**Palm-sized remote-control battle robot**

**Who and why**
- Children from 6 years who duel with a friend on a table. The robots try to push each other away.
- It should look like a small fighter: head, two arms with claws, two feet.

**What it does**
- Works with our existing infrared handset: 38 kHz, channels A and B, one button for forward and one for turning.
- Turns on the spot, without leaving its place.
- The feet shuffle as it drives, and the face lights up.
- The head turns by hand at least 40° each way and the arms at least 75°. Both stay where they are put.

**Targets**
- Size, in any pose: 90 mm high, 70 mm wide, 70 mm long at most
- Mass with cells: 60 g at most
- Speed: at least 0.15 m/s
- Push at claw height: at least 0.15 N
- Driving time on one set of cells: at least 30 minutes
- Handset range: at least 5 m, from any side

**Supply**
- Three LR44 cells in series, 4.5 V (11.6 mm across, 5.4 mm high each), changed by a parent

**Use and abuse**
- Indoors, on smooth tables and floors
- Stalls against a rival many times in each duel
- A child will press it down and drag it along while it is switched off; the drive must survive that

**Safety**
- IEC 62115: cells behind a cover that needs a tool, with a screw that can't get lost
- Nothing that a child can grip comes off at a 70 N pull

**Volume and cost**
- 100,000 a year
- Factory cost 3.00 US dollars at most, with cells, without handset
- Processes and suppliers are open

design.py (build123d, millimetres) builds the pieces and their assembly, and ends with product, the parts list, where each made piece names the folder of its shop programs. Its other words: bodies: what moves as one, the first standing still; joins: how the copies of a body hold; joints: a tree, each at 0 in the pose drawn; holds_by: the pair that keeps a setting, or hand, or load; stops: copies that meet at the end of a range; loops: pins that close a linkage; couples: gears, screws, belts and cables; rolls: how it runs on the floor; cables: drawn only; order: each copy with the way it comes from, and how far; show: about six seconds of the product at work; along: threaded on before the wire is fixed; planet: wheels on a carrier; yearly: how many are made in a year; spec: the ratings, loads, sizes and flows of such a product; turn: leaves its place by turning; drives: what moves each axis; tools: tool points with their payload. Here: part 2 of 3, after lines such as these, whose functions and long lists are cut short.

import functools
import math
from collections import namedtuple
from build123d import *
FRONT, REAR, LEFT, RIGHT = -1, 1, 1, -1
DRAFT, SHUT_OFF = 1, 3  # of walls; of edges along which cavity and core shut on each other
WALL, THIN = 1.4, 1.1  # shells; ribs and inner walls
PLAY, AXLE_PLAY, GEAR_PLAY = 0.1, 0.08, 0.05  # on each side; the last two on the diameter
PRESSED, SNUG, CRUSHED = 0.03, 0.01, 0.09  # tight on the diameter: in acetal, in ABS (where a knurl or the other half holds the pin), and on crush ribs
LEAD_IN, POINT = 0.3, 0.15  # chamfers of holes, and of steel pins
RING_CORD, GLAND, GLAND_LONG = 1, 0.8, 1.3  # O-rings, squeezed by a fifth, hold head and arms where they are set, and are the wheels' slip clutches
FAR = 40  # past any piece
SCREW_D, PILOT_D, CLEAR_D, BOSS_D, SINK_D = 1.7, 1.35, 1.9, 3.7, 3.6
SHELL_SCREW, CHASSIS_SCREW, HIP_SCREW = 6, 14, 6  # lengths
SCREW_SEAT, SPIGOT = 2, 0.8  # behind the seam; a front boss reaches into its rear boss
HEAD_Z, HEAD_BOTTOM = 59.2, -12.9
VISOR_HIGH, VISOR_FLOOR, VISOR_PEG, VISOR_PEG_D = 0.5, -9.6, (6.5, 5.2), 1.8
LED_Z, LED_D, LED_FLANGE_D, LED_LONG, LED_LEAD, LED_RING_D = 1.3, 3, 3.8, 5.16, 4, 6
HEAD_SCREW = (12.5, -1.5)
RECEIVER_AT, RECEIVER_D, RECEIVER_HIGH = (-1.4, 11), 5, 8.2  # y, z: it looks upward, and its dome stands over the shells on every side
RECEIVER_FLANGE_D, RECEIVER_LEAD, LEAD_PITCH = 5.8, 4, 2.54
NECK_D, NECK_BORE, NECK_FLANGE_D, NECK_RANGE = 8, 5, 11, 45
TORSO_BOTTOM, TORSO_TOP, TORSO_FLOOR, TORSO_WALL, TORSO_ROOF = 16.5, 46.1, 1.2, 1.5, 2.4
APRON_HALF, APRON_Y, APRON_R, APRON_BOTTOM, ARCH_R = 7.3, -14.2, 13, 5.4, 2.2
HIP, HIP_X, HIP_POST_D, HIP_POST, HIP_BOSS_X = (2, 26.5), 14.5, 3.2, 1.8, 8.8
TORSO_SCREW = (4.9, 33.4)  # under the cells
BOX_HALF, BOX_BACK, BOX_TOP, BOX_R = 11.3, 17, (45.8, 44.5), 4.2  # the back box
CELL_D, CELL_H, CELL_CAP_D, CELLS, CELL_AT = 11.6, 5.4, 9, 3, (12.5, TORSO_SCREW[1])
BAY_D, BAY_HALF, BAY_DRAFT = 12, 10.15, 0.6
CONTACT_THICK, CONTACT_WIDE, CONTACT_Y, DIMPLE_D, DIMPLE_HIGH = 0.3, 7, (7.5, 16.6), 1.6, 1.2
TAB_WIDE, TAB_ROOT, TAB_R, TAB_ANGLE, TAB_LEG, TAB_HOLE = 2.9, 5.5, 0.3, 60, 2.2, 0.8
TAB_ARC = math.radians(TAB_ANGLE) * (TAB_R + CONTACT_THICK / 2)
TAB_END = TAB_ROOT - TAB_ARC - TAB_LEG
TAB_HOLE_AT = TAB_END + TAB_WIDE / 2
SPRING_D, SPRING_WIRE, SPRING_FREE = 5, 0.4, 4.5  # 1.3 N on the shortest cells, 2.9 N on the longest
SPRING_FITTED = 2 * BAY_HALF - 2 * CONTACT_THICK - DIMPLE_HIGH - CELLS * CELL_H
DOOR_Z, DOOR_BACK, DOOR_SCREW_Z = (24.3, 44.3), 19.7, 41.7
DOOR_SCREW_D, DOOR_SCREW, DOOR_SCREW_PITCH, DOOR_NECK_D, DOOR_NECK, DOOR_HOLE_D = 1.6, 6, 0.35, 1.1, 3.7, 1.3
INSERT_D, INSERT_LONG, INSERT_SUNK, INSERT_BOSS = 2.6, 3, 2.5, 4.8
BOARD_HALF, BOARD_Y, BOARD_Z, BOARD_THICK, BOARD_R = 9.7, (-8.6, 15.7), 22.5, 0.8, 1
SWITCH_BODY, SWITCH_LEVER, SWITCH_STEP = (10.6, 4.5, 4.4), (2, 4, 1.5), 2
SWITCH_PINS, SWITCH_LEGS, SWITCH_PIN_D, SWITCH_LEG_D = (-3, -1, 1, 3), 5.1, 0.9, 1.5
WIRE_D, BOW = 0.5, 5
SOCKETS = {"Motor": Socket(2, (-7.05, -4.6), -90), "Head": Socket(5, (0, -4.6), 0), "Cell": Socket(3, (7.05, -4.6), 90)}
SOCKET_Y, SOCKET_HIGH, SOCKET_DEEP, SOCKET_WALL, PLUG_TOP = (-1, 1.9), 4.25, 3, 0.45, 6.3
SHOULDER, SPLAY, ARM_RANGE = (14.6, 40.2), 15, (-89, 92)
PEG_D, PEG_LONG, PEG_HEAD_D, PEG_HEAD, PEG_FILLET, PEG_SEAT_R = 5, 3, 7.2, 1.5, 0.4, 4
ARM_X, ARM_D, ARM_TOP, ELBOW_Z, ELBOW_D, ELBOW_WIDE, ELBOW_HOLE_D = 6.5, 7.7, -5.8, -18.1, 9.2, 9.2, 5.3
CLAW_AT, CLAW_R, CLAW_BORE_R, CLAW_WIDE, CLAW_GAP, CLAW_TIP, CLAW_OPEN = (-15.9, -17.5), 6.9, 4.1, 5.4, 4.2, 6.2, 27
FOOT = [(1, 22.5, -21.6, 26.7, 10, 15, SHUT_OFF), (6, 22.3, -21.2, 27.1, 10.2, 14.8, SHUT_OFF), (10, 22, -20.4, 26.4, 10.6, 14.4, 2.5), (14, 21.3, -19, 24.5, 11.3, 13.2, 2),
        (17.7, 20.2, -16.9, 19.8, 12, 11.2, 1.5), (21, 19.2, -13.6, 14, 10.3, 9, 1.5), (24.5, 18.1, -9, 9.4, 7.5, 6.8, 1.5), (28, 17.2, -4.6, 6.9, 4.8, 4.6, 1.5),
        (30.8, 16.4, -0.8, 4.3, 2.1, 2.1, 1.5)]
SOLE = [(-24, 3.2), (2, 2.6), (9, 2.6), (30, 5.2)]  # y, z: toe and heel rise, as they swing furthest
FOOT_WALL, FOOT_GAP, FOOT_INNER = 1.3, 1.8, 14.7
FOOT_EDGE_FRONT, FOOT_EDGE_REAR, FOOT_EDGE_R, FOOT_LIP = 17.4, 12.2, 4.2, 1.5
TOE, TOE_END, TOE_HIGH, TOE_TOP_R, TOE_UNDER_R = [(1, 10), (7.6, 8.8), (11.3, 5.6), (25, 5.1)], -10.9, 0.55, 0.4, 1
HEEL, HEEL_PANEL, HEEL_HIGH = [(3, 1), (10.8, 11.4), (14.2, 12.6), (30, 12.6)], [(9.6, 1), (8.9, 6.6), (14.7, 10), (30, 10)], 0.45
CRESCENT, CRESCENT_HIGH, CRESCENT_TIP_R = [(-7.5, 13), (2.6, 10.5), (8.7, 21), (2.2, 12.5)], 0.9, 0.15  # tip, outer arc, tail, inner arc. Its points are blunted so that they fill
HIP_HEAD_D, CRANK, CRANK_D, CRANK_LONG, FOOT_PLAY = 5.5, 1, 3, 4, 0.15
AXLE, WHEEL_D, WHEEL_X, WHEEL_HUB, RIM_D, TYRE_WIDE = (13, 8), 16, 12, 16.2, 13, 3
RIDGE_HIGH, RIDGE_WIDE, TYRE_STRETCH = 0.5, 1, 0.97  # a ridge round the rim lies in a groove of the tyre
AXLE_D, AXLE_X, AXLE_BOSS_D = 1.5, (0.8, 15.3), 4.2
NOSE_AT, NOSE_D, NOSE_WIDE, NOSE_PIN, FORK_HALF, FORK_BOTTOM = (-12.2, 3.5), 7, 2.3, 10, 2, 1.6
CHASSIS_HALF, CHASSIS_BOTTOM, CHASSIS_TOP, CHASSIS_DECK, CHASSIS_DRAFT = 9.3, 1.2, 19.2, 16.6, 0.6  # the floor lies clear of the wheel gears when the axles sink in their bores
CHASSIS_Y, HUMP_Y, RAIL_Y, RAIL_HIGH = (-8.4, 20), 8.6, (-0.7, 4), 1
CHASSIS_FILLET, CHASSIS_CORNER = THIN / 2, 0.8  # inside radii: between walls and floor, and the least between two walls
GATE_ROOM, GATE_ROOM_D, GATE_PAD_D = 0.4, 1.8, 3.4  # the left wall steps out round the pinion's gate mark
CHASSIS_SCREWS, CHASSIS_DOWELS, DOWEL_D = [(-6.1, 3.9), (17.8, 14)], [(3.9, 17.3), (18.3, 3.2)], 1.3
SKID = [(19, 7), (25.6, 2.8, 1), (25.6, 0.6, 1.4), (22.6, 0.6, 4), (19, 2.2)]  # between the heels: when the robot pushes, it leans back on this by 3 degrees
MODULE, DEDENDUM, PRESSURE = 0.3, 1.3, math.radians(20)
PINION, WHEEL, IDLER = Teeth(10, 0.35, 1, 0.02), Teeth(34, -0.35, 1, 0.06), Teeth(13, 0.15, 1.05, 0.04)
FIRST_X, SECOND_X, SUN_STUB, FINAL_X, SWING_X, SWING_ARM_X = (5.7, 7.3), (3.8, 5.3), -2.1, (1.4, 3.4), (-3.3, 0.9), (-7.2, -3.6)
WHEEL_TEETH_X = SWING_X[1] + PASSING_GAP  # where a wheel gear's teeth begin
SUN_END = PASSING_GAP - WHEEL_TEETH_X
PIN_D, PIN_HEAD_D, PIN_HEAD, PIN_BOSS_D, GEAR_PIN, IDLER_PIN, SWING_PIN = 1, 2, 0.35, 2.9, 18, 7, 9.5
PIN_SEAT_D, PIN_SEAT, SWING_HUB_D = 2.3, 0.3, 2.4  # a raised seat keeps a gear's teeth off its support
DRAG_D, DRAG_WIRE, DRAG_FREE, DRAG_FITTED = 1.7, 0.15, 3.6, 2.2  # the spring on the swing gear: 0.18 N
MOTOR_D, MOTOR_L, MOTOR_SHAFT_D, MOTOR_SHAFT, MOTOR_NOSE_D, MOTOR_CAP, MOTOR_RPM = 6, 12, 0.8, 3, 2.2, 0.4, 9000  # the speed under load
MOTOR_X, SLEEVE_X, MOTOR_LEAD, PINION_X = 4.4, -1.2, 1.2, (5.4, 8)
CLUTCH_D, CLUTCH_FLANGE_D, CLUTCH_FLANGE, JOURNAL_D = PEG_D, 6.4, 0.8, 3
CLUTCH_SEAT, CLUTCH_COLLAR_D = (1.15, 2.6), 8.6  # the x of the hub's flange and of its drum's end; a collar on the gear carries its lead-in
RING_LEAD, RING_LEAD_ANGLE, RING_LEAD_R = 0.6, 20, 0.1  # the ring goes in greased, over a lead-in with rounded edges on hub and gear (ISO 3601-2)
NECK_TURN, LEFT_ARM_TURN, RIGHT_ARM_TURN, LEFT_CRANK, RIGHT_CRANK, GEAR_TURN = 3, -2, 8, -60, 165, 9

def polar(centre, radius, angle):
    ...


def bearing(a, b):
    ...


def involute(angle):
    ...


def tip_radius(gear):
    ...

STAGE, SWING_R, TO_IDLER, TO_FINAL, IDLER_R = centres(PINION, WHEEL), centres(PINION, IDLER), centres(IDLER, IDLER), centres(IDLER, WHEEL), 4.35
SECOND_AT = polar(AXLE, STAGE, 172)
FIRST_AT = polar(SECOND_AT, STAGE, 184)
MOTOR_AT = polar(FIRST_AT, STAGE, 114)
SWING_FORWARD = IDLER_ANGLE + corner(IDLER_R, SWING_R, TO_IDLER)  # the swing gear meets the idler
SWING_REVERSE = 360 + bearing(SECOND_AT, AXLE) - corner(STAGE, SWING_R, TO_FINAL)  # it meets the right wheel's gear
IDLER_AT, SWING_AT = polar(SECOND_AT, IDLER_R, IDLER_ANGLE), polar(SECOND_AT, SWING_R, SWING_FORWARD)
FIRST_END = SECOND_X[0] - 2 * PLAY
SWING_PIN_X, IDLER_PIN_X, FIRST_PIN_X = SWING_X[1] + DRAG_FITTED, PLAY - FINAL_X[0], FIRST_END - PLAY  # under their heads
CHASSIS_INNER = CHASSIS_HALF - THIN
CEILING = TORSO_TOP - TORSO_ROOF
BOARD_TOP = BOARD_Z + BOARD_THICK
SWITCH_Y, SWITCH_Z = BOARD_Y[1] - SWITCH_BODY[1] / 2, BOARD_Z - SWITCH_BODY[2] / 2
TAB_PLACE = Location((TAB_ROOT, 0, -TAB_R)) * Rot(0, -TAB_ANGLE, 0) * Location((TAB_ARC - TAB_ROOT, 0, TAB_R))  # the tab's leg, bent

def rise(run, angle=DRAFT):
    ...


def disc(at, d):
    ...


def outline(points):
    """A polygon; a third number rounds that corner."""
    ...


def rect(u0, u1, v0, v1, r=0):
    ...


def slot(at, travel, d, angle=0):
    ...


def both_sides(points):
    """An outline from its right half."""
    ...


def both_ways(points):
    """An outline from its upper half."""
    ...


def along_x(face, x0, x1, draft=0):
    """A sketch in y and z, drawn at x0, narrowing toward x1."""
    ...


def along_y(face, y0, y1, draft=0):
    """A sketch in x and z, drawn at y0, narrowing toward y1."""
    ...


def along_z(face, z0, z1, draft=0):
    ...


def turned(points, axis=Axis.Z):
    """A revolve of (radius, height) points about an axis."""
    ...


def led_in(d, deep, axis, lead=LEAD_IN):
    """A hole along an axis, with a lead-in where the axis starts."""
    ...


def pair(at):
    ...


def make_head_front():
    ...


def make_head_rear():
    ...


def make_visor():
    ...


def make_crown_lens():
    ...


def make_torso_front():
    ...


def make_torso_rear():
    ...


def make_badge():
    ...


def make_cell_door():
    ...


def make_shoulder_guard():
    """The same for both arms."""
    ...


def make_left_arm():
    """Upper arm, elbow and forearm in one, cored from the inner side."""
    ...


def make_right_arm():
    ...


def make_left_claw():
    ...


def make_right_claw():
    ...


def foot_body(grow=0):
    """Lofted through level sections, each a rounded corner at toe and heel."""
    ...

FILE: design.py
def foot_openings():
    """What is cut from a foot's body: the sole, the middle slot, and the room for the torso, lower at the rear."""
    cuts = [along_x(outline([*SOLE, (SOLE[-1][0], -2), (SOLE[0][0], -2)]), 0, FAR * 0.6, 0.7), along_x(rect(-FAR, FAR, -FAR, FAR), -FAR, FOOT_GAP)]
    for z, y in ((FOOT_EDGE_FRONT, -FAR), (FOOT_EDGE_REAR, FAR)):
        edge = [(FOOT_GAP - 1, z - 2), (FOOT_GAP, z - 2), (FOOT_GAP, z, 1.2), (FOOT_INNER, z + rise(FOOT_INNER - FOOT_GAP, SHUT_OFF), FOOT_EDGE_R), (FOOT_INNER, FAR), (FOOT_GAP - 1, FAR)]
        cuts.append(along_y(outline(edge), 0, y))
    return cuts


def hip_slot(d):
    return slot(HIP, 2 * CRANK + 0.8, d, bearing(AXLE, HIP))


def toe_cap():
    """With the bumper, whose lower edge rolls under."""
    with BuildPart() as toe:
        with BuildSketch(Plane.XZ.offset(-TOE_END)):
            with BuildLine():
                cap = ThreePointArc(*TOE[:3])
                Polyline(cap @ 1, TOE[3], (TOE[3][0], 0), (TOE[0][0], 0), cap @ 0)
            make_face()
        extrude(amount=FAR, dir=(0, -1, 0))
        add(foot_body(TOE_HIGH), mode=Mode.INTERSECT)
        add(foot_openings()[0], mode=Mode.SUBTRACT)
        for r, z0, z1 in ((TOE_TOP_R, TOE[-1][1], FAR), (TOE_UNDER_R, 0, SOLE[0][1])):
            fillet([e for e in toe.edges().filter_by_position(Axis.Z, z0, z1) if e.center().Y < TOE_END - PLAY and e.bounding_box().size.X > 1], r)
    return toe.part


@functools.cache
def make_left_foot():
    seat = HIP_X + HIP_POST - PLAY
    with BuildPart() as room:
        add(foot_body(-FOOT_WALL))
        add(along_x(rect(-FAR, FAR, HIP[1] - 5, FAR), FAR / 2, FOOT_INNER - 1, DRAFT), mode=Mode.SUBTRACT)  # solid round the hip slot
        add(along_x(disc(AXLE, CRANK_D + 2.8), FAR / 2 + 3, WHEEL_HUB + FOOT_PLAY, DRAFT), mode=Mode.SUBTRACT)  # crank boss
        lip = FOOT[0][2] + FOOT_WALL + FOOT_LIP
        add(along_x(rect(-FAR, lip + 0.3, -FAR, SOLE[0][1] + 1.3, 0.5), FAR / 2, 0, DRAFT), mode=Mode.SUBTRACT)  # lip inside the toe
    with BuildPart() as foot:
        add(foot_body())
        for step, edge in enumerate((HEEL, HEEL_PANEL), 1):  # heel cap and its panel
            face = Plane.YZ.offset(FOOT[0][1]) * outline([*edge, (edge[-1][0], edge[0][1] - 1), (edge[0][0], edge[0][1] - 1)])
            way = Vector(-1, 0, rise(1, 1.5))
            add(Solid.extrude(face.translate(way * -3), way * FAR) & foot_body(step * HEEL_HIGH))
        with BuildSketch(Plane.YZ.offset(FOOT_INNER)) as crescent:
            with BuildLine():
                ThreePointArc(*CRESCENT[:3])
                ThreePointArc(CRESCENT[0], CRESCENT[3], CRESCENT[2])
            make_face()
            fillet(crescent.vertices(), CRESCENT_TIP_R)
        add(extrude(amount=FAR, dir=(1, 0, 0), mode=Mode.PRIVATE) & foot_body(CRESCENT_HIGH))  # ankle crescent
        sole, *openings = foot_openings()
        add([sole, along_y(rect(0, FAR, 0, SOLE[0][1] + TOE_UNDER_R), TOE_END, -FAR)], mode=Mode.SUBTRACT)
        add(toe_cap())
        for cut in (room.part, *openings):
            add(cut, mode=Mode.SUBTRACT)
        add([along_x(hip_slot(HIP_POST_D + FOOT_PLAY), 0, FAR), along_x(hip_slot(HIP_HEAD_D + 0.4), FAR / 2, seat, DRAFT)], mode=Mode.SUBTRACT)
        add(led_in(CRANK_D + FOOT_PLAY, CRANK_LONG + 0.1, Axis((WHEEL_HUB + FOOT_PLAY, *AXLE), (1, 0, 0))), mode=Mode.SUBTRACT)
    return foot.part


def make_right_foot():
    with BuildPart() as foot:
        add(mirror(make_left_foot(), Plane.YZ, mode=Mode.PRIVATE))
    return foot.part


# Chassis and wheels


def chassis_outline(wall=0):
    front, back, bottom, deck, hump, top = CHASSIS_Y[0] + wall, CHASSIS_Y[1] - wall, CHASSIS_BOTTOM + wall, CHASSIS_DECK - wall, HUMP_Y - wall, CHASSIS_TOP - wall
    corners = [(front, bottom, 1.5 - wall), (back, bottom, 1.5 - wall), (back, deck, 2 - wall), (hump, deck, 0.4 + wall), (hump, top, 1.4 - wall), (front, top, 2.6 - wall)]
    return outline([(y, z, max(r, CHASSIS_CORNER) if wall else r) for y, z, r in corners])


def swing_stop(at, angle):
    """A rib from the boss of a gear, which the swing arm's end meets when the swing gear is in full mesh with it."""
    end = polar(SECOND_AT, SWING_R, angle)
    face = Location(at, bearing(at, end)) * rect(0, math.dist(at, end) - PIN_BOSS_D / 2 + rise(CHASSIS_INNER + SWING_ARM_X[1], CHASSIS_DRAFT), -0.7, 0.7)
    return along_x(face, -CHASSIS_INNER, SWING_ARM_X[1] - PIN_SEAT, CHASSIS_DRAFT)


def lead_way():
    """The groove in the right half that takes the motor's leads up into the torso."""
    return along_x(rect(MOTOR_AT[0] - 1.9, MOTOR_AT[0] + 1.9, MOTOR_AT[1] - 1.6, FAR, 0.8), -CHASSIS_HALF, MOTOR_X - MOTOR_L)


def chassis_half(hand):
    outer, inner = hand * CHASSIS_HALF, hand * CHASSIS_INNER

    def boss(at, d, end, root=inner):
        return along_x(disc(at, d + 2 * rise(root - end, CHASSIS_DRAFT)), root, end, CHASSIS_DRAFT)

    def hole(at, d, mouth, end, lead=LEAD_IN):
        return led_in(d, abs(end - mouth), Axis((mouth, *at), (end - mouth, 0, 0)), lead)

    def past(at, end):
        """The room of a wheel that reaches near a boss."""
        return along_x(disc(at, 2 * (tip_radius(WHEEL) + 1.5 * PLAY)), 0, end)

    thrust, pin_end = hand * (FINAL_X[1] + PLAY), hand * GEAR_PIN / 2
    with BuildPart() as room:
        add(along_x(chassis_outline(THIN), 0, inner, CHASSIS_DRAFT))
        fillet(room.faces().sort_by(Axis.X, reverse=hand == LEFT)[0].edges(), CHASSIS_FILLET)
    with BuildPart() as shell:
        add(along_x(chassis_outline(), 0, outer, CHASSIS_DRAFT))
        add(along_x(rect(NOSE_AT[0] - 2, CHASSIS_Y[0] + 2, FORK_BOTTOM, APRON_BOTTOM, 1.4), hand * FORK_HALF, outer, CHASSIS_DRAFT))  # cheek of the front wheel
        add(along_x(outline(SKID), 0, hand * THIN))
        add(room.part, mode=Mode.SUBTRACT)
        add([boss(at, BOSS_D + 0.2, 0) for at in CHASSIS_SCREWS] + [boss(at, PIN_BOSS_D + 0.2, 0) for at in CHASSIS_DOWELS])
        add([boss(AXLE, AXLE_BOSS_D, hand * (WHEEL_X - 0.2), outer), boss(SECOND_AT, PIN_BOSS_D, pin_end + hand * THIN, outer)])
        rails = (TORSO_BOTTOM - THIN - PLAY / 2, TORSO_BOTTOM + TORSO_FLOOR + 0.15)  # under and over the torso's floor
        add([along_x(rect(*RAIL_Y, z, z + THIN, 0.3), outer, outer + hand * RAIL_HIGH) for z in rails])
        if hand == LEFT:
            second, first, first_end = SECOND_X[1] + PLAY, FIRST_X[1] + PLAY, FIRST_PIN_X + IDLER_PIN
            add(boss(AXLE, AXLE_BOSS_D, thrust).cut(past(SECOND_AT, second + 0.2)))
            add(boss(SECOND_AT, PIN_BOSS_D + 0.3, second).cut(past(FIRST_AT, first + 0.2)))
            add([boss(FIRST_AT, PIN_BOSS_D, first), boss(FIRST_AT, PIN_BOSS_D + 0.3, first_end + 0.9, outer)])
            add(boss(polar(MOTOR_AT, MOTOR_D / 2 + 0.2, 100), 1.9, MOTOR_X + PLAY / 2))  # holds the motor in its sleeve
            add(boss(MOTOR_AT, GATE_PAD_D, outer + GATE_ROOM, outer))
            add(boss(MOTOR_AT, GATE_ROOM_D, inner + GATE_ROOM), mode=Mode.SUBTRACT)
            add([hole(SECOND_AT, PIN_D - SNUG, second, pin_end), hole(FIRST_AT, PIN_D - SNUG, first, first_end)], mode=Mode.SUBTRACT)  # each pin is pressed to its hole's floor
            add([boss(at, CLEAR_D, 0, outer) for at in CHASSIS_SCREWS] + [hole(at, DOWEL_D + PLAY, 0, 2) for at in CHASSIS_DOWELS], mode=Mode.SUBTRACT)
        else:
            second, idler = SWING_ARM_X[0] - PLAY, -FINAL_X[1] - PLAY
            add([boss(AXLE, AXLE_BOSS_D, thrust), boss(SECOND_AT, PIN_BOSS_D, second)])
            add([boss(IDLER_AT, PIN_BOSS_D, idler - PIN_SEAT), boss(IDLER_AT, PIN_SEAT_D + 0.4, idler)])
            add([swing_stop(IDLER_AT, SWING_FORWARD), swing_stop(AXLE, SWING_REVERSE)])
            r, floor = MOTOR_D / 2 + THIN + PLAY, MOTOR_X - MOTOR_L
            front, back, bottom, top = CHASSIS_Y[0] + THIN / 2, MOTOR_AT[0] + r, MOTOR_AT[1] - r, CHASSIS_TOP - THIN / 2
            add(along_x(outline([(front, bottom), (back, bottom, r), (back, top), (front, top, 2.1)]), inner, SLEEVE_X, CHASSIS_DRAFT))  # sleeve of the motor
            ribs = [along_x(Location(MOTOR_AT, 60 * k) * rect((MOTOR_D - CRUSHED) / 2, r, -0.3, 0.3), floor, SLEEVE_X - 1) for k in range(6)]  # they grip the motor
            add([boss(MOTOR_AT, MOTOR_D + PLAY, floor, 0).cut(*ribs), hole(MOTOR_AT, MOTOR_D + PLAY, SLEEVE_X, SLEEVE_X - 0.5), lead_way()], mode=Mode.SUBTRACT)
            add([boss(at, PILOT_D - PLAY, CHASSIS_HALF - CHASSIS_SCREW - 1, 0) for at in CHASSIS_SCREWS], mode=Mode.SUBTRACT)
            add([hole(IDLER_AT, PIN_D - SNUG, idler, IDLER_PIN_X - IDLER_PIN), hole(SECOND_AT, PIN_D + PRESSED, second, pin_end - 2 * PLAY, 0.4)], mode=Mode.SUBTRACT)
            r = DOWEL_D / 2
            add([turned([(0, 0), (r, 0), (r, 1.4), (r - LEAD_IN, 1.4 + LEAD_IN), (0, 1.4 + LEAD_IN)], Axis((0, *at), (1, 0, 0))) for at in CHASSIS_DOWELS])
        add([hole(AXLE, AXLE_D + AXLE_PLAY, thrust, hand * FAR), hole(NOSE_AT, PIN_D + PLAY, hand * FORK_HALF, hand * (NOSE_PIN / 2 + PLAY), 0.4)], mode=Mode.SUBTRACT)
    return shell.part


def make_chassis_left():
    return chassis_half(LEFT)


def make_chassis_right():
    return chassis_half(RIGHT)


def rim_seat(r):
    """The tyre's seat, with draft both ways from the ridge in its middle."""
    middle, ridge = TYRE_WIDE / 2, RIDGE_WIDE / 2
    side = [(r, -middle), (r + rise(middle - ridge), -ridge), (r + RIDGE_HIGH, PLAY - ridge, 0.2)]
    return [(radius, middle + z) for radius, z, *_ in both_ways(side)]


def make_drive_wheel():
    """z runs outward from its inner face; the crank pin works the foot."""
    rim, hub, top, pin = RIM_D / 2, CRANK + CRANK_D / 2 + 0.2, WHEEL_HUB - WHEEL_X, CRANK_D / 2
    with BuildPart() as wheel:
        add(turned([(0, 0), *rim_seat(rim), (rim - 1, TYRE_WIDE), (rim - 1.1, 1.2, 0.4), (hub + 0.1, 1.2, 0.4), (hub, top), (0, top)]))
        add(turned([(0, top), (pin, top), (pin - rise(CRANK_LONG, 0.5), top + CRANK_LONG, LEAD_IN), (0, top + CRANK_LONG)], Axis((CRANK, 0, 0), (0, 0, 1))))
        add(led_in(AXLE_D - SNUG, AXLE_X[1] - WHEEL_X, Axis.Z), mode=Mode.SUBTRACT)
    return wheel.part


def make_tyre():
    with BuildPart() as tyre:
        add(turned([*rim_seat(round(RIM_D * TYRE_STRETCH, 1) / 2), (WHEEL_D / 2, TYRE_WIDE, 0.6), (WHEEL_D / 2, 0, 0.6)]))
    return tyre.part


def make_front_wheel():
    """Pressed on the middle of its pin, which turns in the chassis."""
    bore, wide = (PIN_D - PRESSED) / 2, NOSE_WIDE / 2
    with BuildPart() as wheel:
        add(turned(both_ways([(bore, wide - LEAD_IN), (bore + LEAD_IN, wide), (NOSE_D / 2, wide, 1.1)])))
    return wheel.part


def make_half_axle():
    """Plain wire, knurled at both ends for clutch hub and wheel."""
    with BuildPart() as axle:
        with Locations((0, 0, AXLE_X[0])):
            Cylinder(AXLE_D / 2, AXLE_X[1] - AXLE_X[0], align=(Align.CENTER, Align.CENTER, Align.MIN))
        chamfer(axle.edges().filter_by(GeomType.CIRCLE), POINT)
    return axle.part


def headed_pin(long):
    """Knurled where it is pressed in, beyond the gear that it carries."""
    r = PIN_D / 2
    with BuildPart() as pin:
        add(turned([(0, -long), (r - POINT, -long), (r, POINT - long), (r, 0), (PIN_HEAD_D / 2, 0), (PIN_HEAD_D / 2, PIN_HEAD, 0.2), (0, PIN_HEAD)]))
    return pin.part


def make_idler_pin():
    """One carries the idler, the other the first gear."""
    return headed_pin(IDLER_PIN)


def make_swing_pin():
    return headed_pin(SWING_PIN)


# Gears: z is the robot's x, and a tooth lies on +x


def teeth(gear, z0, z1):
    """Involute teeth."""
    count, pitch = gear.count, MODULE * gear.count / 2
    base, tip, root = pitch * math.cos(PRESSURE), tip_radius(gear), pitch - MODULE * (DEDENDUM - gear.shift)

    def half_angle(r):
        thick = math.pi / 2 + 2 * gear.shift * math.tan(PRESSURE) - gear.thinned / MODULE
        return math.degrees(thick / count + involute(PRESSURE) - involute(math.acos(base / max(r, base))))

    start = base if base > root + 0.05 else root
    with BuildSketch() as sketch:
        with BuildLine():
            for k in range(count):
                middle = 360 * k / count
                for way in (-1, 1):
                    ThreePointArc(*(polar((0, 0), r, middle + way * half_angle(r)) for r in (start, (start + tip) / 2, tip)))
                    if start > root:
                        Line(*(polar((0, 0), r, middle + way * half_angle(r)) for r in (root, start)))
                Line(*(polar((0, 0), tip, middle + way * half_angle(tip)) for way in (-1, 1)))
                Line(polar((0, 0), root, middle + half_angle(root)), polar((0, 0), root, middle + 360 / count - half_angle(root)))
        make_face()
    return along_z(sketch.face(), z0, z1)


def running_bore(z0, z1):
    """For a gear's pin, with a lead-in at each end."""
    r, lead = (PIN_D + GEAR_PLAY) / 2, 0.2
    return turned([(0, z0), (r + lead, z0), (r, z0 + lead), (r, z1 - lead), (r + lead, z1), (0, z1)])


def running_gear(*steps):
    """Each step: its teeth and the z of its faces, from low to high."""
    with BuildPart() as wheel:
        for step in steps:
            add(teeth(*step))
        add(running_bore(steps[0][1], steps[-1][2]), mode=Mode.SUBTRACT)
    return wheel.part


def make_motor_pinion():
    """Pressed on until the shaft meets the floor of its bore."""
    with BuildPart() as pinion:
        add(teeth(PINION, *PINION_X))
        add(led_in(MOTOR_SHAFT_D - PRESSED, MOTOR_X + MOTOR_SHAFT - PINION_X[0], Axis((0, 0, PINION_X[0]), (0, 0, 1)), 0.2), mode=Mode.SUBTRACT)
    return pinion.part


def make_first_gear():
    return running_gear((PINION, FIRST_END, FIRST_X[0]), (WHEEL, *FIRST_X))


def make_second_gear():
    """Its long pinion drives the left wheel's gear, and is the sun of the swing gear; a plain stub beyond it meets the swing arm's hub."""
    with BuildPart() as wheel:
        add([along_z(disc((0, 0), PIN_SEAT_D), SUN_STUB, SUN_END), teeth(PINION, SUN_END, SECOND_X[0]), teeth(WHEEL, *SECOND_X)])
        add(running_bore(SUN_STUB, SECOND_X[1]), mode=Mode.SUBTRACT)
    return wheel.part


def make_swing_gear():
    return running_gear((IDLER, *SWING_X))


def make_idler():
    return running_gear((IDLER, -FINAL_X[1], -FINAL_X[0]))


def make_wheel_gear():
    """A cup that turns on the clutch hub's journal, with the O-ring inside its rim."""
    bore, collar, mouth, floor = CLUTCH_D / 2 + GLAND, CLUTCH_COLLAR_D / 2, FINAL_X[0] - RING_LEAD, CLUTCH_SEAT[1] + PLAY / 2
    lead_in = [(collar, mouth), (bore + rise(RING_LEAD, RING_LEAD_ANGLE), mouth, RING_LEAD_R), (bore, FINAL_X[0], RING_CORD / 2)]
    with BuildPart() as wheel:
        add([teeth(WHEEL, WHEEL_TEETH_X, FINAL_X[1]), along_z(disc((0, 0), CLUTCH_COLLAR_D), WHEEL_TEETH_X, mouth, DRAFT)])
        add(turned([(0, 0), (collar, 0), *lead_in, (bore, floor), (0, floor)]), mode=Mode.SUBTRACT)
        Cylinder((JOURNAL_D + GEAR_PLAY) / 2, FAR, mode=Mode.SUBTRACT)
    return wheel.part


def make_clutch_hub():
    """Pressed on until the axle meets the floor of its bore. The two hubs keep each other's axle from moving inward."""
    flange, drum, journal, end = CLUTCH_FLANGE_D / 2, CLUTCH_D / 2, JOURNAL_D / 2, FINAL_X[1]
    (face, step), back = CLUTCH_SEAT, CLUTCH_SEAT[0] - CLUTCH_FLANGE
    lead_in = [(drum, step - RING_LEAD, RING_CORD / 2), (drum - rise(RING_LEAD, RING_LEAD_ANGLE), step, RING_LEAD_R)]
    with BuildPart() as hub:
        add(turned([(0, PLAY / 2), (journal - 0.5, PLAY / 2), (journal, back), (flange, back), (flange, face), (drum, face), *lead_in, (journal, step), (journal, end, 0.15), (0, end)]))
        add(led_in(AXLE_D - PRESSED, end - AXLE_X[0], Axis((0, 0, end), (0, 0, -1)), 0.2), mode=Mode.SUBTRACT)
    return hub.part


def make_swing_arm():
    """A spring presses the swing gear on its seat, and that friction drags the arm the way the sun turns."""
    (bottom, top), seat = SWING_ARM_X, SWING_X[0]
    with BuildPart() as arm:
        with BuildSketch(Plane.XY.offset(bottom)):
            add([slot((SWING_R / 2, 0), SWING_R, SWING_HUB_D), disc((SWING_R, 0), PIN_BOSS_D)])
        extrude(amount=top - bottom)
        add([along_z(disc((0, 0), PIN_SEAT_D), top, SUN_STUB - PLAY), along_z(disc((SWING_R, 0), PIN_SEAT_D), top, seat)])
        add(running_bore(bottom, SUN_STUB - PLAY), mode=Mode.SUBTRACT)
        add(led_in(PIN_D - PRESSED, seat - SWING_PIN_X + SWING_PIN, Axis((SWING_R, 0, seat), (0, 0, -1)), 0.2), mode=Mode.SUBTRACT)  # its floor sets the spring's length
    return arm.part


def coil(d, wire, long):
    with BuildPart() as spring:
        with BuildSketch():
            Circle(d / 2)
            Circle(d / 2 - wire, mode=Mode.SUBTRACT)
        extrude(amount=long)
    return spring.part


def make_drag_spring():
    return coil(DRAG_D, DRAG_WIRE, DRAG_FITTED)


# Supply and board


def contact_outline():
    return both_ways([(TAB_END, TAB_WIDE / 2, 0.5), (CONTACT_Y[0], TAB_WIDE / 2, 0.2), (CONTACT_Y[0], CONTACT_WIDE / 2, 0.4), (CONTACT_Y[1], CONTACT_WIDE / 2, 1)])


def contact_blank():
    with BuildPart() as blank:
        add(along_z(outline(contact_outline()), 0, CONTACT_THICK))
        for z, mode in ((CONTACT_THICK, Mode.ADD), (0, Mode.SUBTRACT)):  # the dimple reaches past the bay's ribs to the cell, or centres the spring
            with Locations((CELL_AT[0], 0, z)):
                Cone(DIMPLE_D / 2 + DIMPLE_HIGH, DIMPLE_D / 2, DIMPLE_HIGH, align=(Align.CENTER, Align.CENTER, Align.MIN), mode=mode)
        with Locations((TAB_HOLE_AT, 0)):
            Hole(TAB_HOLE / 2)
    return blank.part


def make_cell_contact():
    """x runs along the robot's y. Its edges slide down the bay's grooves; the tab passes through the bay's floor and is bent over behind it."""
    blank = contact_blank()
    with BuildPart() as contact:
        add(blank.split(Plane.YZ.offset(TAB_ROOT)))
        revolve(contact.faces().sort_by(Axis.X)[0], Axis((TAB_ROOT, 0, -TAB_R), (0, -1, 0)), TAB_ANGLE)
        add(TAB_PLACE * blank.split(Plane.YZ.offset(TAB_ROOT - TAB_ARC), Keep.BOTTOM))
    return contact.part


def make_cell_spring():
    return coil(SPRING_D, SPRING_WIRE, SPRING_FITTED)


def make_board():
    with BuildPart() as board:
        add(along_z(rect(-BOARD_HALF, BOARD_HALF, *BOARD_Y, BOARD_R), 0, BOARD_THICK))
        for d, places in ((SWITCH_PIN_D, [(x, SWITCH_Y) for x in SWITCH_PINS]), (SWITCH_LEG_D, pair((SWITCH_LEGS, SWITCH_Y)))):
            with Locations(*places):
                Hole(d / 2)
    return board.part


# Bought parts


def make_switch_body():
    """A right-angle slide switch, seated on the board at z = 0, its pins clipped after soldering."""
    long, deep, high = SWITCH_BODY
    with BuildPart() as body:
        with Locations((0, SWITCH_Y, high / 2)):
            Box(long, deep, high)
            with Locations((0, deep / 2, 0)):
                Box(SWITCH_LEVER[0] + 2 * SWITCH_STEP, 2, SWITCH_LEVER[2] + PLAY, mode=Mode.SUBTRACT)
        with Locations(*[(x, SWITCH_Y, -1) for x in SWITCH_PINS]):
            Box(0.6, 0.4, 2)
        with Locations(*[(x, y, -1) for x, y in pair((SWITCH_LEGS, SWITCH_Y))]):
            Box(0.3, 1.1, 2)
    return body.part


def make_switch_lever():
    """At off."""
    with BuildPart() as lever:
        with Locations((SWITCH_STEP, SWITCH_Y + SWITCH_BODY[1] / 2 - 0.95, SWITCH_BODY[2] / 2)):
            Box(SWITCH_LEVER[0], SWITCH_LEVER[1] + 0.95, SWITCH_LEVER[2], align=(Align.CENTER, Align.MIN, Align.CENTER))
    return lever.part


def make_motor_can():
    with BuildPart() as can:
        r, nose, cap = MOTOR_D / 2, MOTOR_NOSE_D / 2, MOTOR_CAP - MOTOR_L
        add(turned([(0, cap), (r - 0.5, cap), (r - 0.5, -MOTOR_L), (r, -MOTOR_L), (r, 0, 0.4), (nose, 0), (nose, 0.5), (0, 0.5)]))
        with Locations((0, 0, 0.5)):
            Hole(MOTOR_SHAFT_D / 2 + 0.03, MOTOR_L - 2.4)
    return can.part


def make_motor_shaft():
    with BuildPart() as shaft:
        add(turned([(0, 3 - MOTOR_L), (MOTOR_SHAFT_D / 2, 3 - MOTOR_L), (MOTOR_SHAFT_D / 2, MOTOR_SHAFT, 0.1), (0, MOTOR_SHAFT)]))
    return shaft.part


def make_cell():
    """Plus is the can, on z = 0; minus is the cap."""
    with BuildPart() as cell:
        add(turned([(0, 0), (CELL_D / 2, 0, 0.3), (CELL_D / 2, CELL_H - 0.5, 0.5), (CELL_CAP_D / 2, CELL_H - 0.5), (CELL_CAP_D / 2, CELL_H, 0.3), (0, CELL_H)]))
    return cell.part


def make_led():
    r = LED_D / 2
    with BuildPart() as led:
        add(turned([(0, 0), (LED_FLANGE_D / 2, 0), (LED_FLANGE_D / 2, 1), (r, 1), (r, LED_LONG, r - 0.05), (0, LED_LONG)]))
        with Locations(*[(x, 0, -LED_LEAD / 2) for x in (-LEAD_PITCH / 2, LEAD_PITCH / 2)]):
            Box(0.5, 0.5, LED_LEAD)
    return led.part


def make_receiver():
    r, flange = RECEIVER_D / 2, RECEIVER_FLANGE_D / 2
    with BuildPart() as receiver:
        add(turned([(0, 0), (flange, 0), (flange, 1), (r, 1), (r, RECEIVER_HIGH, r - 0.05), (0, RECEIVER_HIGH)]))
        with Locations(*[(k * LEAD_PITCH / 2, 0, -RECEIVER_LEAD / 2) for k in (-1, 0, 1)]):
            Box(0.5, 0.4, RECEIVER_LEAD)
    return receiver.part


def plug_nose(ways, tight=0):
    """The part of a plug that enters its socket, with a key on each side."""
    x, front, back = ways / 2 + 0.3 + tight, SOCKET_Y[0] - tight, SOCKET_Y[1] + tight
    keyed = [(x, front + SOCKET_WALL), (x, back - SOCKET_WALL - 0.7), (x + 0.3, back - SOCKET_WALL - 0.7), (x + 0.3, back - SOCKET_WALL)]
    return along_z(outline(both_sides(keyed)), SOCKET_HIGH - SOCKET_DEEP, SOCKET_HIGH)


def socket(ways):
    with BuildPart() as body:
        add(along_z(rect(-ways / 2 - 1, ways / 2 + 1, *SOCKET_Y), 0, SOCKET_HIGH))
        add(plug_nose(ways), mode=Mode.SUBTRACT)
    return body.part


def plug(ways):
    with BuildPart() as body:
        add(along_z(rect(-ways / 2 - 1, ways / 2 + 1, *SOCKET_Y, LEAD_IN), SOCKET_HIGH, PLUG_TOP))
        add(plug_nose(ways, SNUG))  # friction holds it
    return body.part


def make_motor_socket():
    return socket(SOCKETS["Motor"].ways)


def make_head_socket():
    return socket(SOCKETS["Head"].ways)


def make_cell_socket():
    return socket(SOCKETS["Cell"].ways)


def make_motor_plug():
    return plug(SOCKETS["Motor"].ways)


def make_head_plug():
    return plug(SOCKETS["Head"].ways)


def make_cell_plug():
    return plug(SOCKETS["Cell"].ways)

def pan_screw(shank, washer=0):
    """A pan head with a cross recess, on a shank's radii and heights."""
    head = 1.6
    rim = [(washer / 2, 0), (washer / 2, 0.5), (head, 0.5)] if washer else [(head, 0)]
    with BuildPart() as screw:
        add(turned([*shank, *rim, (head, 1.41, 0.7), (0, 1.41)]))
        for turn in (0, 90):
            add(along_z(Rot(0, 0, turn) * rect(-0.9, 0.9, -0.22, 0.22), 1.41, 0.6, 8), mode=Mode.SUBTRACT)
    return screw.part


def tapping_screw(length, washer=0):
    return pan_screw([(0, -length), (0.15, -length), (SCREW_D / 2, 1.36 - length), (SCREW_D / 2, 0)], washer)


def make_door_screw():
    r, neck = DOOR_SCREW_D / 2, DOOR_NECK_D / 2
    return pan_screw([(0, -DOOR_SCREW), (neck, -DOOR_SCREW), (r, r - neck - DOOR_SCREW), (r, -DOOR_NECK), (neck, -DOOR_NECK), (neck, 0)])


def make_door_insert():
    with BuildPart() as insert:
        Cylinder(INSERT_D / 2, INSERT_LONG, align=(Align.CENTER, Align.CENTER, Align.MAX))
        Hole(DOOR_SCREW_D / 2)
    return insert.part


def make_shell_screw():
    return tapping_screw(SHELL_SCREW)


def make_chassis_screw():
    return tapping_screw(CHASSIS_SCREW)


def make_hip_screw():
    return tapping_screw(HIP_SCREW, HIP_HEAD_D)


def o_ring(bore):
    with BuildPart() as ring:
        Torus((bore + RING_CORD) / 2, RING_CORD / 2)
    return ring.part


def make_neck_ring():
    return o_ring(NECK_D)


def make_shoulder_ring():
    return o_ring(PEG_D)


def make_clutch_ring():
    return o_ring(CLUTCH_D)


def dowel_pin(long):
    with BuildPart() as pin:
        Cylinder(PIN_D / 2, long, align=(Align.CENTER, Align.CENTER, Align.MIN))
        chamfer(pin.edges().filter_by(GeomType.CIRCLE), 0.1)
    return pin.part


def make_front_pin():
    return dowel_pin(NOSE_PIN)


def make_gear_pin():
    """It carries the second gear and the swing arm."""
    return dowel_pin(GEAR_PIN)


# Places


def across(at, x=0, turn=0, hand=LEFT):
    """Lays a piece's z along the robot's x (or -x) through (y, z); its own x points at that angle from +y toward +z."""
    return Plane((x, *at), (0, *polar((0, 0), 1, turn)), (hand, 0, 0)).location


def facing(at, y, way=REAR):
    """Lays a piece's z along the robot's y through (x, z)."""
    return Plane((at[0], y, at[1]), (1, 0, 0), (0, way, 0)).location


def meshed(at, gear, other_at, other, other_turn):
    """The turn of a gear whose teeth fall into the other's gaps."""
    line = bearing(other_at, at)
    return line + 180 + (180 + (line - other_turn) * other.count) / gear.count


def arm_place(hand, turn):
    return Location((hand * SHOULDER[0], 0, SHOULDER[1])) * Rot(0, -hand * SPLAY, 0) * Rot(turn, 0, 0)


def foot_place(crank):
    pin = polar(AXLE, CRANK, crank)
    return Location((0, *pin)) * Rot(bearing(pin, HIP) - bearing(AXLE, HIP), 0, 0) * Location((0, -AXLE[0], -AXLE[1]))


HEAD_PLACE = Location((0, 0, HEAD_Z), NECK_TURN)
LEFT_ARM_PLACE, RIGHT_ARM_PLACE = arm_place(LEFT, LEFT_ARM_TURN), arm_place(RIGHT, RIGHT_ARM_TURN)
SECOND_TURN = meshed(SECOND_AT, PINION, AXLE, WHEEL, GEAR_TURN)
FIRST_TURN = meshed(FIRST_AT, PINION, SECOND_AT, WHEEL, SECOND_TURN)
MOTOR_TURN = meshed(MOTOR_AT, PINION, FIRST_AT, WHEEL, FIRST_TURN)
SWING_TURN = meshed(SWING_AT, IDLER, SECOND_AT, PINION, SECOND_TURN)
IDLER_TURN = meshed(IDLER_AT, IDLER, SWING_AT, IDLER, SWING_TURN)
RIGHT_TURN = meshed(AXLE, WHEEL, IDLER_AT, IDLER, IDLER_TURN)
LED_Y, CELL_X = VISOR_FLOOR + THIN + 1, BAY_HALF - CONTACT_THICK
SWITCH_PLACE = Location((0, 0, BOARD_Z), (0, 180, 0))


def socket_place(name):
    return Location((*SOCKETS[name].at, BOARD_TOP), SOCKETS[name].turn)


def contact_place(hand):
    """Flat on the bay's drafted end wall."""
    return Location((hand * BAY_HALF, CELL_AT[0], CELL_AT[1]), -hand * BAY_DRAFT) * across((-CELL_AT[0], 0), hand=-hand)


if __name__ == "__main__":
    guard, wheel, tyre, axle, wheel_gear, ring = make_shoulder_guard(), make_drive_wheel(), make_tyre(), make_half_axle(), make_wheel_gear(), make_shoulder_ring()
    clutch_hub, clutch_ring, idler_pin = make_clutch_hub(), make_clutch_ring(), make_idler_pin()
    cell, contact, shell_screw, chassis_screw, hip_screw = make_cell(), make_cell_contact(), make_shell_screw(), make_chassis_screw(), make_hip_screw()
    assembly = Compound(children=[
        make_torso_rear(),  # Torso rear-1
        make_torso_front(),  # Torso front-1
        make_badge(),  # Badge-1
        make_cell_door(),  # Cell door-1
        HEAD_PLACE * make_head_front(),  # Head front-1
        HEAD_PLACE * make_head_rear(),  # Head rear-1
        HEAD_PLACE * make_visor(),  # Visor-1
        HEAD_PLACE * make_crown_lens(),  # Crown lens-1
        HEAD_PLACE * facing((0, LED_Z), LED_Y, FRONT) * make_led(),  # LED-1
        HEAD_PLACE * Location((0, *RECEIVER_AT)) * make_receiver(),  # Receiver-1
        Location((0, 0, TORSO_TOP - GLAND_LONG / 2)) * make_neck_ring(),  # Neck ring-1
        *[arm_place(hand, 0) * across((0, 0), -hand * (PLAY + GLAND_LONG / 2)) * ring for hand in (LEFT, RIGHT)],  # Shoulder ring
        LEFT_ARM_PLACE * guard,  # Shoulder guard-1
        RIGHT_ARM_PLACE * Rot(0, 0, 180) * guard,  # Shoulder guard-2
        LEFT_ARM_PLACE * make_left_arm(),  # Left arm-1
        RIGHT_ARM_PLACE * make_right_arm(),  # Right arm-1
        LEFT_ARM_PLACE * make_left_claw(),  # Left claw-1
        RIGHT_ARM_PLACE * make_right_claw(),  # Right claw-1
        foot_place(LEFT_CRANK) * make_left_foot(),  # Left foot-1
        foot_place(RIGHT_CRANK) * make_right_foot(),  # Right foot-1
        make_chassis_left(),  # Chassis left-1
        make_chassis_right(),  # Chassis right-1
        across(MOTOR_AT, MOTOR_X) * make_motor_can(),  # Motor can-1
        across(MOTOR_AT, MOTOR_X) * make_motor_shaft(),  # Motor shaft-1
        across(MOTOR_AT, turn=MOTOR_TURN) * make_motor_pinion(),  # Motor pinion-1
        across(FIRST_AT, turn=FIRST_TURN) * make_first_gear(),  # First gear-1
        across(SECOND_AT, turn=SECOND_TURN) * make_second_gear(),  # Second gear-1
        across(SECOND_AT, turn=SWING_FORWARD) * make_swing_arm(),  # Swing arm-1
        across(SWING_AT, turn=SWING_TURN) * make_swing_gear(),  # Swing gear-1
        across(IDLER_AT, turn=IDLER_TURN) * make_idler(),  # Idler-1
        across(AXLE, turn=GEAR_TURN) * wheel_gear,  # Wheel gear-1
        across(AXLE, turn=RIGHT_TURN, hand=RIGHT) * wheel_gear,  # Wheel gear-2
        *[across(AXLE, hand=hand) * clutch_hub for hand in (LEFT, RIGHT)],  # Clutch hub
        *[across(AXLE, hand * (CLUTCH_SEAT[0] + (RING_CORD + PLAY) / 2)) * clutch_ring for hand in (LEFT, RIGHT)],  # Clutch ring
        across(SECOND_AT, -GEAR_PIN / 2) * make_gear_pin(),  # Gear pin-1
        across(SWING_AT, SWING_X[1]) * make_drag_spring(),  # Drag spring-1
        across(SWING_AT, SWING_PIN_X) * make_swing_pin(),  # Swing pin-1
        across(IDLER_AT, IDLER_PIN_X) * idler_pin,  # Idler pin-1
        across(FIRST_AT, FIRST_PIN_X, hand=RIGHT) * idler_pin,  # Idler pin-2
        *[across(AXLE, hand=hand) * axle for hand in (LEFT, RIGHT)],  # Half axle
        *[across(AXLE, hand * WHEEL_X, crank, hand) * wheel for hand, crank in ((LEFT, LEFT_CRANK), (RIGHT, RIGHT_CRANK))],  # Drive wheel
        *[across(AXLE, hand * WHEEL_X, hand=hand) * tyre for hand in (LEFT, RIGHT)],  # Tyre
        across(NOSE_AT) * make_front_wheel(),  # Front wheel-1
        across(NOSE_AT, -NOSE_PIN / 2) * make_front_pin(),  # Front pin-1
        Location((0, 0, BOARD_Z)) * make_board(),  # Board-1
        SWITCH_PLACE * make_switch_body(),  # Switch body-1
        SWITCH_PLACE * make_switch_lever(),  # Switch lever-1
        socket_place("Motor") * make_motor_socket(),  # Motor socket-1
        socket_place("Head") * make_head_socket(),  # Head socket-1
        socket_place("Cell") * make_cell_socket(),  # Cell socket-1
        socket_place("Motor") * make_motor_plug(),  # Motor plug-1
        socket_place("Head") * make_head_plug(),  # Head plug-1
        socket_place("Cell") * make_cell_plug(),  # Cell plug-1
        *[contact_place(hand) * contact for hand in (LEFT, RIGHT)],  # Cell contact
        across(CELL_AT, -CELL_X) * make_cell_spring(),  # Cell spring-1
        *[across(CELL_AT, CELL_X - DIMPLE_HIGH - k * CELL_H, hand=RIGHT) * cell for k in range(CELLS)],  # Cell
        *[HEAD_PLACE * facing(at, SCREW_SEAT) * shell_screw for at in pair(HEAD_SCREW)],  # Shell screw
        *[facing(at, SCREW_SEAT) * shell_screw for at in pair(TORSO_SCREW)],  # Shell screw
        facing((0, DOOR_SCREW_Z), BOX_BACK + THIN) * make_door_screw(),  # Door screw-1
        facing((0, DOOR_SCREW_Z), BOX_BACK - INSERT_SUNK) * make_door_insert(),  # Door insert-1
        *[across(at, CHASSIS_HALF) * chassis_screw for at in CHASSIS_SCREWS],  # Chassis screw
        *[across(HIP, hand * (HIP_X + HIP_POST), hand=hand) * hip_screw for hand in (LEFT, RIGHT)],  # Hip screw
    ])


def made(names, material, finish, **more):
    return {name: {"folder": name.lower().replace(" ", "_"), "material": material, "finish": finish, **more} for name in names.split(", ")}


def hinge(name, at, on="frame", **more):
    """A body that turns about the robot's x."""
    return {"name": name, "type": "hinge", "on": on, "moves": name, "at": at, "axis": [1, 0, 0], **more}


def mesh(follower, driver, ratio, between):
    return {"follows": follower, "drive": driver, "ratio": ratio, "between": between}


def put(copies, way=None, travel=25):
    return {"put": copies.split(", "), **({"from": way, "travel": travel} if way else {})}


def in_head(x, y, z):
    return list((HEAD_PLACE * Location((x, y, z))).position)


def way_in(place, x, y, z):
    return list(Plane(place).from_local_coords((x, y, z)) - place.position)


def wire(colour, *points):
    return {"d": WIRE_D, "finish": f"{colour} plastic", "through": [[body, list(at), list(Vector(way).normalized())] for body, at, way in points]}


def in_plug(name, way):
    """Where a wire enters that way of a plug, counted from 1."""
    return (socket_place(name) * Location((way - (SOCKETS[name].ways + 1) / 2, sum(SOCKET_Y) / 2, PLUG_TOP))).position


def neck_wire(colour, way, x, y, *in_the_head):
    """From the plug, in a slack bow between the torso's bosses, and up the neck at x, y."""
    start, inside = in_plug("Head", way), [((x, y, CEILING - HEAD_Z - 2), UP), ((x, y, HEAD_BOTTOM + 2), UP), *in_the_head]
    bow = (start.X, -BOW - 1.5, TORSO_SCREW[1] + 1)
    return wire(colour, ("frame", start, UP), ("frame", bow, UP), *(("head", in_head(*at), way_in(HEAD_PLACE, *to)) for at, to in inside))


def over_into(foot, end):
    """A half loop from a rising wire down into a plug."""
    span = Vector(end.X, end.Y, foot.Z) - foot
    return [(foot, UP), (foot + span / 2 + Vector(UP) * span.length / 2, span), (foot + span, DOWN), (end, DOWN)]


def motor_wire(colour, way, aside):
    """Up the groove in the chassis, and round the board's edge."""
    x, y, z, bend, end = MOTOR_X - MOTOR_L + MOTOR_CAP, MOTOR_AT[0] + aside, MOTOR_AT[1], 1.7, in_plug("Motor", way)
    beside = -BOARD_HALF - 0.7
    points = [((x, y, z), TO_RIGHT), ((x - bend, y, z + bend), UP), ((x - bend, y, CHASSIS_TOP - 1), UP), ((beside, y, BOARD_Z), UP), *over_into(Vector(beside, y, end.Z + 0.3), end)]
    return wire(colour, *(("frame", at, to) for at, to in points))


def cell_wire(colour, way, hand):
    """From a contact's tab; the minus wire crosses over the board."""
    hole, end = (contact_place(hand) * TAB_PLACE * Location((TAB_HOLE_AT - TAB_HOLE / 2, 0, CONTACT_THICK))).position, in_plug("Cell", way)
    if hand == LEFT:
        points = [((end.X + 2.5, end.Y + 3.5, hole.Z), TO_FRONT), (end, DOWN)]
    else:
        low, y = BOARD_TOP + 3.6, end.Y + 3.6
        points = [((-HIP_BOSS_X + 1.8, y, low + 2.5), (1, 0, -1.5)), ((0, y, low), TO_LEFT), ((end.X - 2.5, y, low), TO_LEFT), *over_into(Vector(end.X, y, end.Z + 0.2), end)]
    return wire(colour, *(("frame", at, to) for at, to in [(hole, (-hand, -1.5, 0)), *points]))


BLUE, YELLOW, WHITE = "#0f82e0 plastic", "#fcc80e plastic", "white plastic"
MOTOR = "coreless motor 6 x 12, knurled shaft 0.8 x 3, 4.5 V, 40 ohm winding, 12000 rpm"
SWITCH = "slide switch SP3T, right angle, 10.6 x 4.4, 2 mm travel, lever 4, 0.1 A"
STEP = WHEEL.count / PINION.count
RATIO = STEP**3
TO_LEFT, TO_RIGHT, TO_FRONT, TO_REAR, UP, DOWN = [1, 0, 0], [-1, 0, 0], [0, -1, 0], [0, 1, 0], [0, 0, 1], [0, 0, -1]
HEAD_FRONT, HEAD_REAR = way_in(HEAD_PLACE, 0, -1, 0), way_in(HEAD_PLACE, 0, 1, 0)
LIMBS = (("left", LEFT, 1, LEFT_ARM_PLACE, LEFT_ARM_TURN, LEFT_CRANK), ("right", RIGHT, 2, RIGHT_ARM_PLACE, RIGHT_ARM_TURN, RIGHT_CRANK))

product = {
    "name": "Minibot remote-controlled battle robot",
    "yearly": 100000,
    "pieces": {
        **made("Head front, Head rear", "ABS", BLUE),
        **made("Left foot, Right foot", "PC", BLUE),  # its strength keeps the ledges at the hip on their screws
        **made("Torso front, Torso rear, Cell door, Shoulder guard, Left arm, Right arm, Chassis left, Chassis right, Drive wheel", "ABS", YELLOW),
        **made("Badge, Left claw, Right claw", "ABS", "silver paint"),
        **made("Motor pinion, First gear, Second gear, Wheel gear, Clutch hub, Swing gear, Idler, Swing arm", "acetal (POM)", WHITE),
        **made("Idler pin, Swing pin", "cold-heading steel C10C", "nickel"),
        **made("Half axle", "bolt steel 23MnB4", "nickel"),
        **made("Visor", "PC", "#141c50 translucent plastic"),
        **made("Crown lens", "PC", "#a01428 translucent plastic"),
        **made("Front wheel", "acetal (POM)", "grey plastic"),
        **made("Tyre", "TPE", "black rubber"),
        **made("Cell contact", "steel DC01", "nickel", set=True),
        **made("Cell spring", "spring steel", "nickel"),
        **made("Drag spring", "stainless steel 304", "steel"),
        **made("Board", "FR4", "green"),
        "Motor can": {"bought": MOTOR, "material": "steel, nickel plated", "finish": "nickel", "grams": 1.4},
        "Motor shaft": {"bought": MOTOR, "material": "stainless steel", "finish": "steel", "grams": 0.05},
        "Switch body": {"bought": SWITCH, "material": "zinc steel", "finish": "zinc steel", "grams": 0.46},
        "Switch lever": {"bought": SWITCH, "material": "pom", "finish": "black plastic", "grams": 0.04},
        "Cell": {"bought": "alkaline button cell LR44 1.5 V 0.12 Ah", "material": "steel", "finish": "nickel", "grams": 2},
        "Receiver": {"bought": "infrared receiver 38 kHz, round 5 mm top-looking package, three pins, 2.1 to 5.5 V", "material": "epoxy", "finish": "black plastic", "grams": 0.3},
        "LED": {"bought": "LED 3"},
        "Neck ring": {"bought": f"ORING {NECK_D}x{RING_CORD}"},
        "Shoulder ring": {"bought": f"ORING {PEG_D}x{RING_CORD}"},
        "Clutch ring": {"bought": f"ORING {CLUTCH_D}x{RING_CORD}"},
        "Front pin": {"bought": f"ISO2338 1x{NOSE_PIN}"},
        "Gear pin": {"bought": f"ISO2338 1x{GEAR_PIN}"},
        **{f"{name} socket": {"bought": f"socket JST BM0{ways}B-SRSS-TB, {ways} ways, 1 A", "material": "PA6", "finish": WHITE, "grams": 0.02 * (ways + 2)} for name, (ways, *_) in SOCKETS.items()},
        **{f"{name} plug": {"bought": f"plug JST SHR-0{ways}V-S-B, {ways} ways, 1 A", "material": "PA6", "finish": WHITE, "grams": 0.015 * (ways + 2)} for name, (ways, *_) in SOCKETS.items()},
        "Door screw": {"bought": f"captive pan-head screw M{DOOR_SCREW_D} x {DOOR_SCREW}, necked shank", "material": "steel", "finish": "nickel", "grams": 0.14,
                       "threads": [{"male": True, "d": DOOR_SCREW_D, "pitch": DOOR_SCREW_PITCH, "from": [0, 0, -DOOR_NECK], "to": [0, 0, -DOOR_SCREW]}]},
        "Door insert": {"bought": f"INSERT M{DOOR_SCREW_D}x{INSERT_LONG}"},
        "Shell screw": {"bought": f"TAPPING 1.7x{SHELL_SCREW}"},
        "Chassis screw": {"bought": f"TAPPING 1.7x{CHASSIS_SCREW}"},
        "Hip screw": {"bought": f"washer-head tapping screw 1.7 x {HIP_SCREW}, head {HIP_HEAD_D}", "material": "steel", "finish": "nickel", "grams": 0.22,
                      "threads": [{"male": True, "d": SCREW_D, "pitch": -0.7, "from": [0, 0, 0], "to": [0, 0, -HIP_SCREW]}]},
    },
    "bodies": {
        "frame": ["Torso rear-1"],
        "head": ["Head front-1", "Head rear-1", "Visor-1", "Crown lens-1", "LED-1", "Receiver-1", "Shell screw-1", "Shell screw-2"],
        **{f"{side} arm": [f"Shoulder guard-{n}", f"{side.title()} arm-1", f"{side.title()} claw-1"] for side, _, n, *_ in LIMBS},
        **{f"{side} wheel": [f"{name}-{n}" for name in ("Half axle", "Clutch hub", "Clutch ring", "Wheel gear", "Drive wheel", "Tyre")] for side, _, n, *_ in LIMBS},
        "left foot": ["Left foot-1"], "right foot": ["Right foot-1"], "front wheel": ["Front wheel-1", "Front pin-1"],
        "motor": ["Motor shaft-1", "Motor pinion-1"], "first gear": ["First gear-1"], "second gear": ["Second gear-1"],
        "swing": ["Swing arm-1", "Swing pin-1", "Drag spring-1"], "swing gear": ["Swing gear-1"], "idler": ["Idler-1"], "switch": ["Switch lever-1"],
    },
    "joins": [
        ["Visor-1", "Head front-1", "glue"], ["LED-1", "Head front-1", "glue"], ["Badge-1", "Torso front-1", "glue"],
        *[join for side, _, n, *_ in LIMBS for join in (
            [f"{side.title()} arm-1", f"Shoulder guard-{n}", "glue"], [f"{side.title()} claw-1", f"{side.title()} arm-1", "glue"],
            [f"Clutch hub-{n}", f"Half axle-{n}", "press"], [f"Drive wheel-{n}", f"Half axle-{n}", "press"], [f"Tyre-{n}", f"Drive wheel-{n}", "press"],
            [f"Clutch ring-{n}", f"Clutch hub-{n}", "press"], [f"Wheel gear-{n}", f"Clutch ring-{n}", "press"])],  # gear and hub turn as one until a hand makes the clutch slip
        *[[copy, "Chassis right-1", "press"] for copy in ("Motor can-1", "Idler pin-1")],
        *[[copy, "Chassis left-1", "press"] for copy in ("Gear pin-1", "Idler pin-2")],
        ["Motor pinion-1", "Motor shaft-1", "press"], ["Swing pin-1", "Swing arm-1", "press"], ["Front wheel-1", "Front pin-1", "press"], ["Door insert-1", "Torso rear-1", "press"],
        ["Switch body-1", "Board-1", "solder"], ["Cell spring-1", "Cell contact-2", "solder"],
        *[join for name in SOCKETS for join in ([f"{name} socket-1", "Board-1", "solder"], [f"{name} plug-1", f"{name} socket-1", "press"])],
    ],
    "joints": [
        {"name": "neck", "type": "hinge", "on": "frame", "moves": "head", "at": [0, 0, TORSO_TOP], "axis": [0, 0, 1],
         "range": [-NECK_RANGE - NECK_TURN, NECK_RANGE - NECK_TURN], "holds_by": ["Neck ring-1", "Head rear-1"]},
        *[{"name": f"{side} shoulder", "type": "hinge", "on": "frame", "moves": f"{side} arm", "at": list(place.position), "axis": way_in(place, 1, 0, 0),
           "range": [end - turn for end in ARM_RANGE], "holds_by": [f"Shoulder ring-{n}", f"Shoulder guard-{n}"]} for side, _, n, place, turn, _ in LIMBS],
        # Axles, pins and gears run in grease
        *[hinge(f"{side} wheel", [hand * CHASSIS_HALF, *AXLE]) for side, hand, *_ in LIMBS],
        *[hinge(f"{side} foot", [hand * (WHEEL_HUB + CRANK_LONG / 2), *polar(AXLE, CRANK, crank)], f"{side} wheel") for side, hand, *_, crank in LIMBS],
        hinge("front wheel", [0, *NOSE_AT]), hinge("motor", [MOTOR_X, *MOTOR_AT]), hinge("first gear", [FIRST_X[0], *FIRST_AT]), hinge("second gear", [SECOND_X[0], *SECOND_AT]),
        hinge("swing", [SWING_ARM_X[1], *SECOND_AT], range=[0, SWING_REVERSE - SWING_FORWARD], holds_by="load"),
        hinge("swing gear", [0, *SWING_AT], "swing"), hinge("idler", [-FINAL_X[0], *IDLER_AT]),
        {"name": "switch", "type": "slide", "on": "frame", "moves": "switch", "at": [0, BOX_BACK, SWITCH_Z], "axis": [1, 0, 0],
         "range": [0, 2 * SWITCH_STEP], "holds_by": ["Switch lever-1", "Switch body-1"]},
    ],
    "stops": [
        *[{"joint": "neck", "at": way * NECK_RANGE - NECK_TURN, "between": ["Head front-1", "Torso front-1"]} for way in (-1, 1)],
        *[{"joint": "swing", "at": at, "between": ["Swing arm-1", "Chassis right-1"]} for at in (0, SWING_REVERSE - SWING_FORWARD)],
    ],
    "loops": [{"between": [f"{side} foot", "frame"], "type": "slot", "at": [hand * (HIP_X + HIP_POST / 2), *HIP], "axis": [1, 0, 0],
               "along": [0, *polar((0, 0), 1, bearing(polar(AXLE, CRANK, crank), HIP))]} for side, hand, *_, crank in LIMBS],
    # These are the meshes going forward. In reverse the swing gear leaves the idler for the right wheel's gear, and the robot spins
    "couples": [
        mesh("second gear", "left wheel", -STEP, ["Second gear-1", "Wheel gear-1"]),
        mesh("first gear", "second gear", -STEP, ["First gear-1", "Second gear-1"]),
        mesh("motor", "first gear", -STEP, ["Motor pinion-1", "First gear-1"]),
        mesh("swing gear", "second gear", -PINION.count / IDLER.count, ["Swing gear-1", "Second gear-1"]) | {"planet": True},
        mesh("idler", "swing gear", -1, ["Idler-1", "Swing gear-1"]),
        mesh("right wheel", "idler", -IDLER.count / WHEEL.count, ["Wheel gear-2", "Idler-1"]),
    ],
    "rolls": {"along": TO_FRONT, "wheels": [["left wheel", "Tyre-1"], ["right wheel", "Tyre-2"], ["front wheel", "Front wheel-1"]], "driven_by": "left wheel"},
    # The one motor drives both wheels, and the torques are those of both together
    "drives": [{"joint": "left wheel", "by": ["Motor can-1", "Motor shaft-1"], "rated": 0.0025, "peak": 0.006, "speed": round(6 * MOTOR_RPM / RATIO), "brake": False}],
    "tools": [{"on": f"{side.title()} claw-1", "at": list((place * Location((hand * ARM_X, *CLAW_AT))).position), "payload_kg": 0} for side, hand, _, place, *_ in LIMBS],
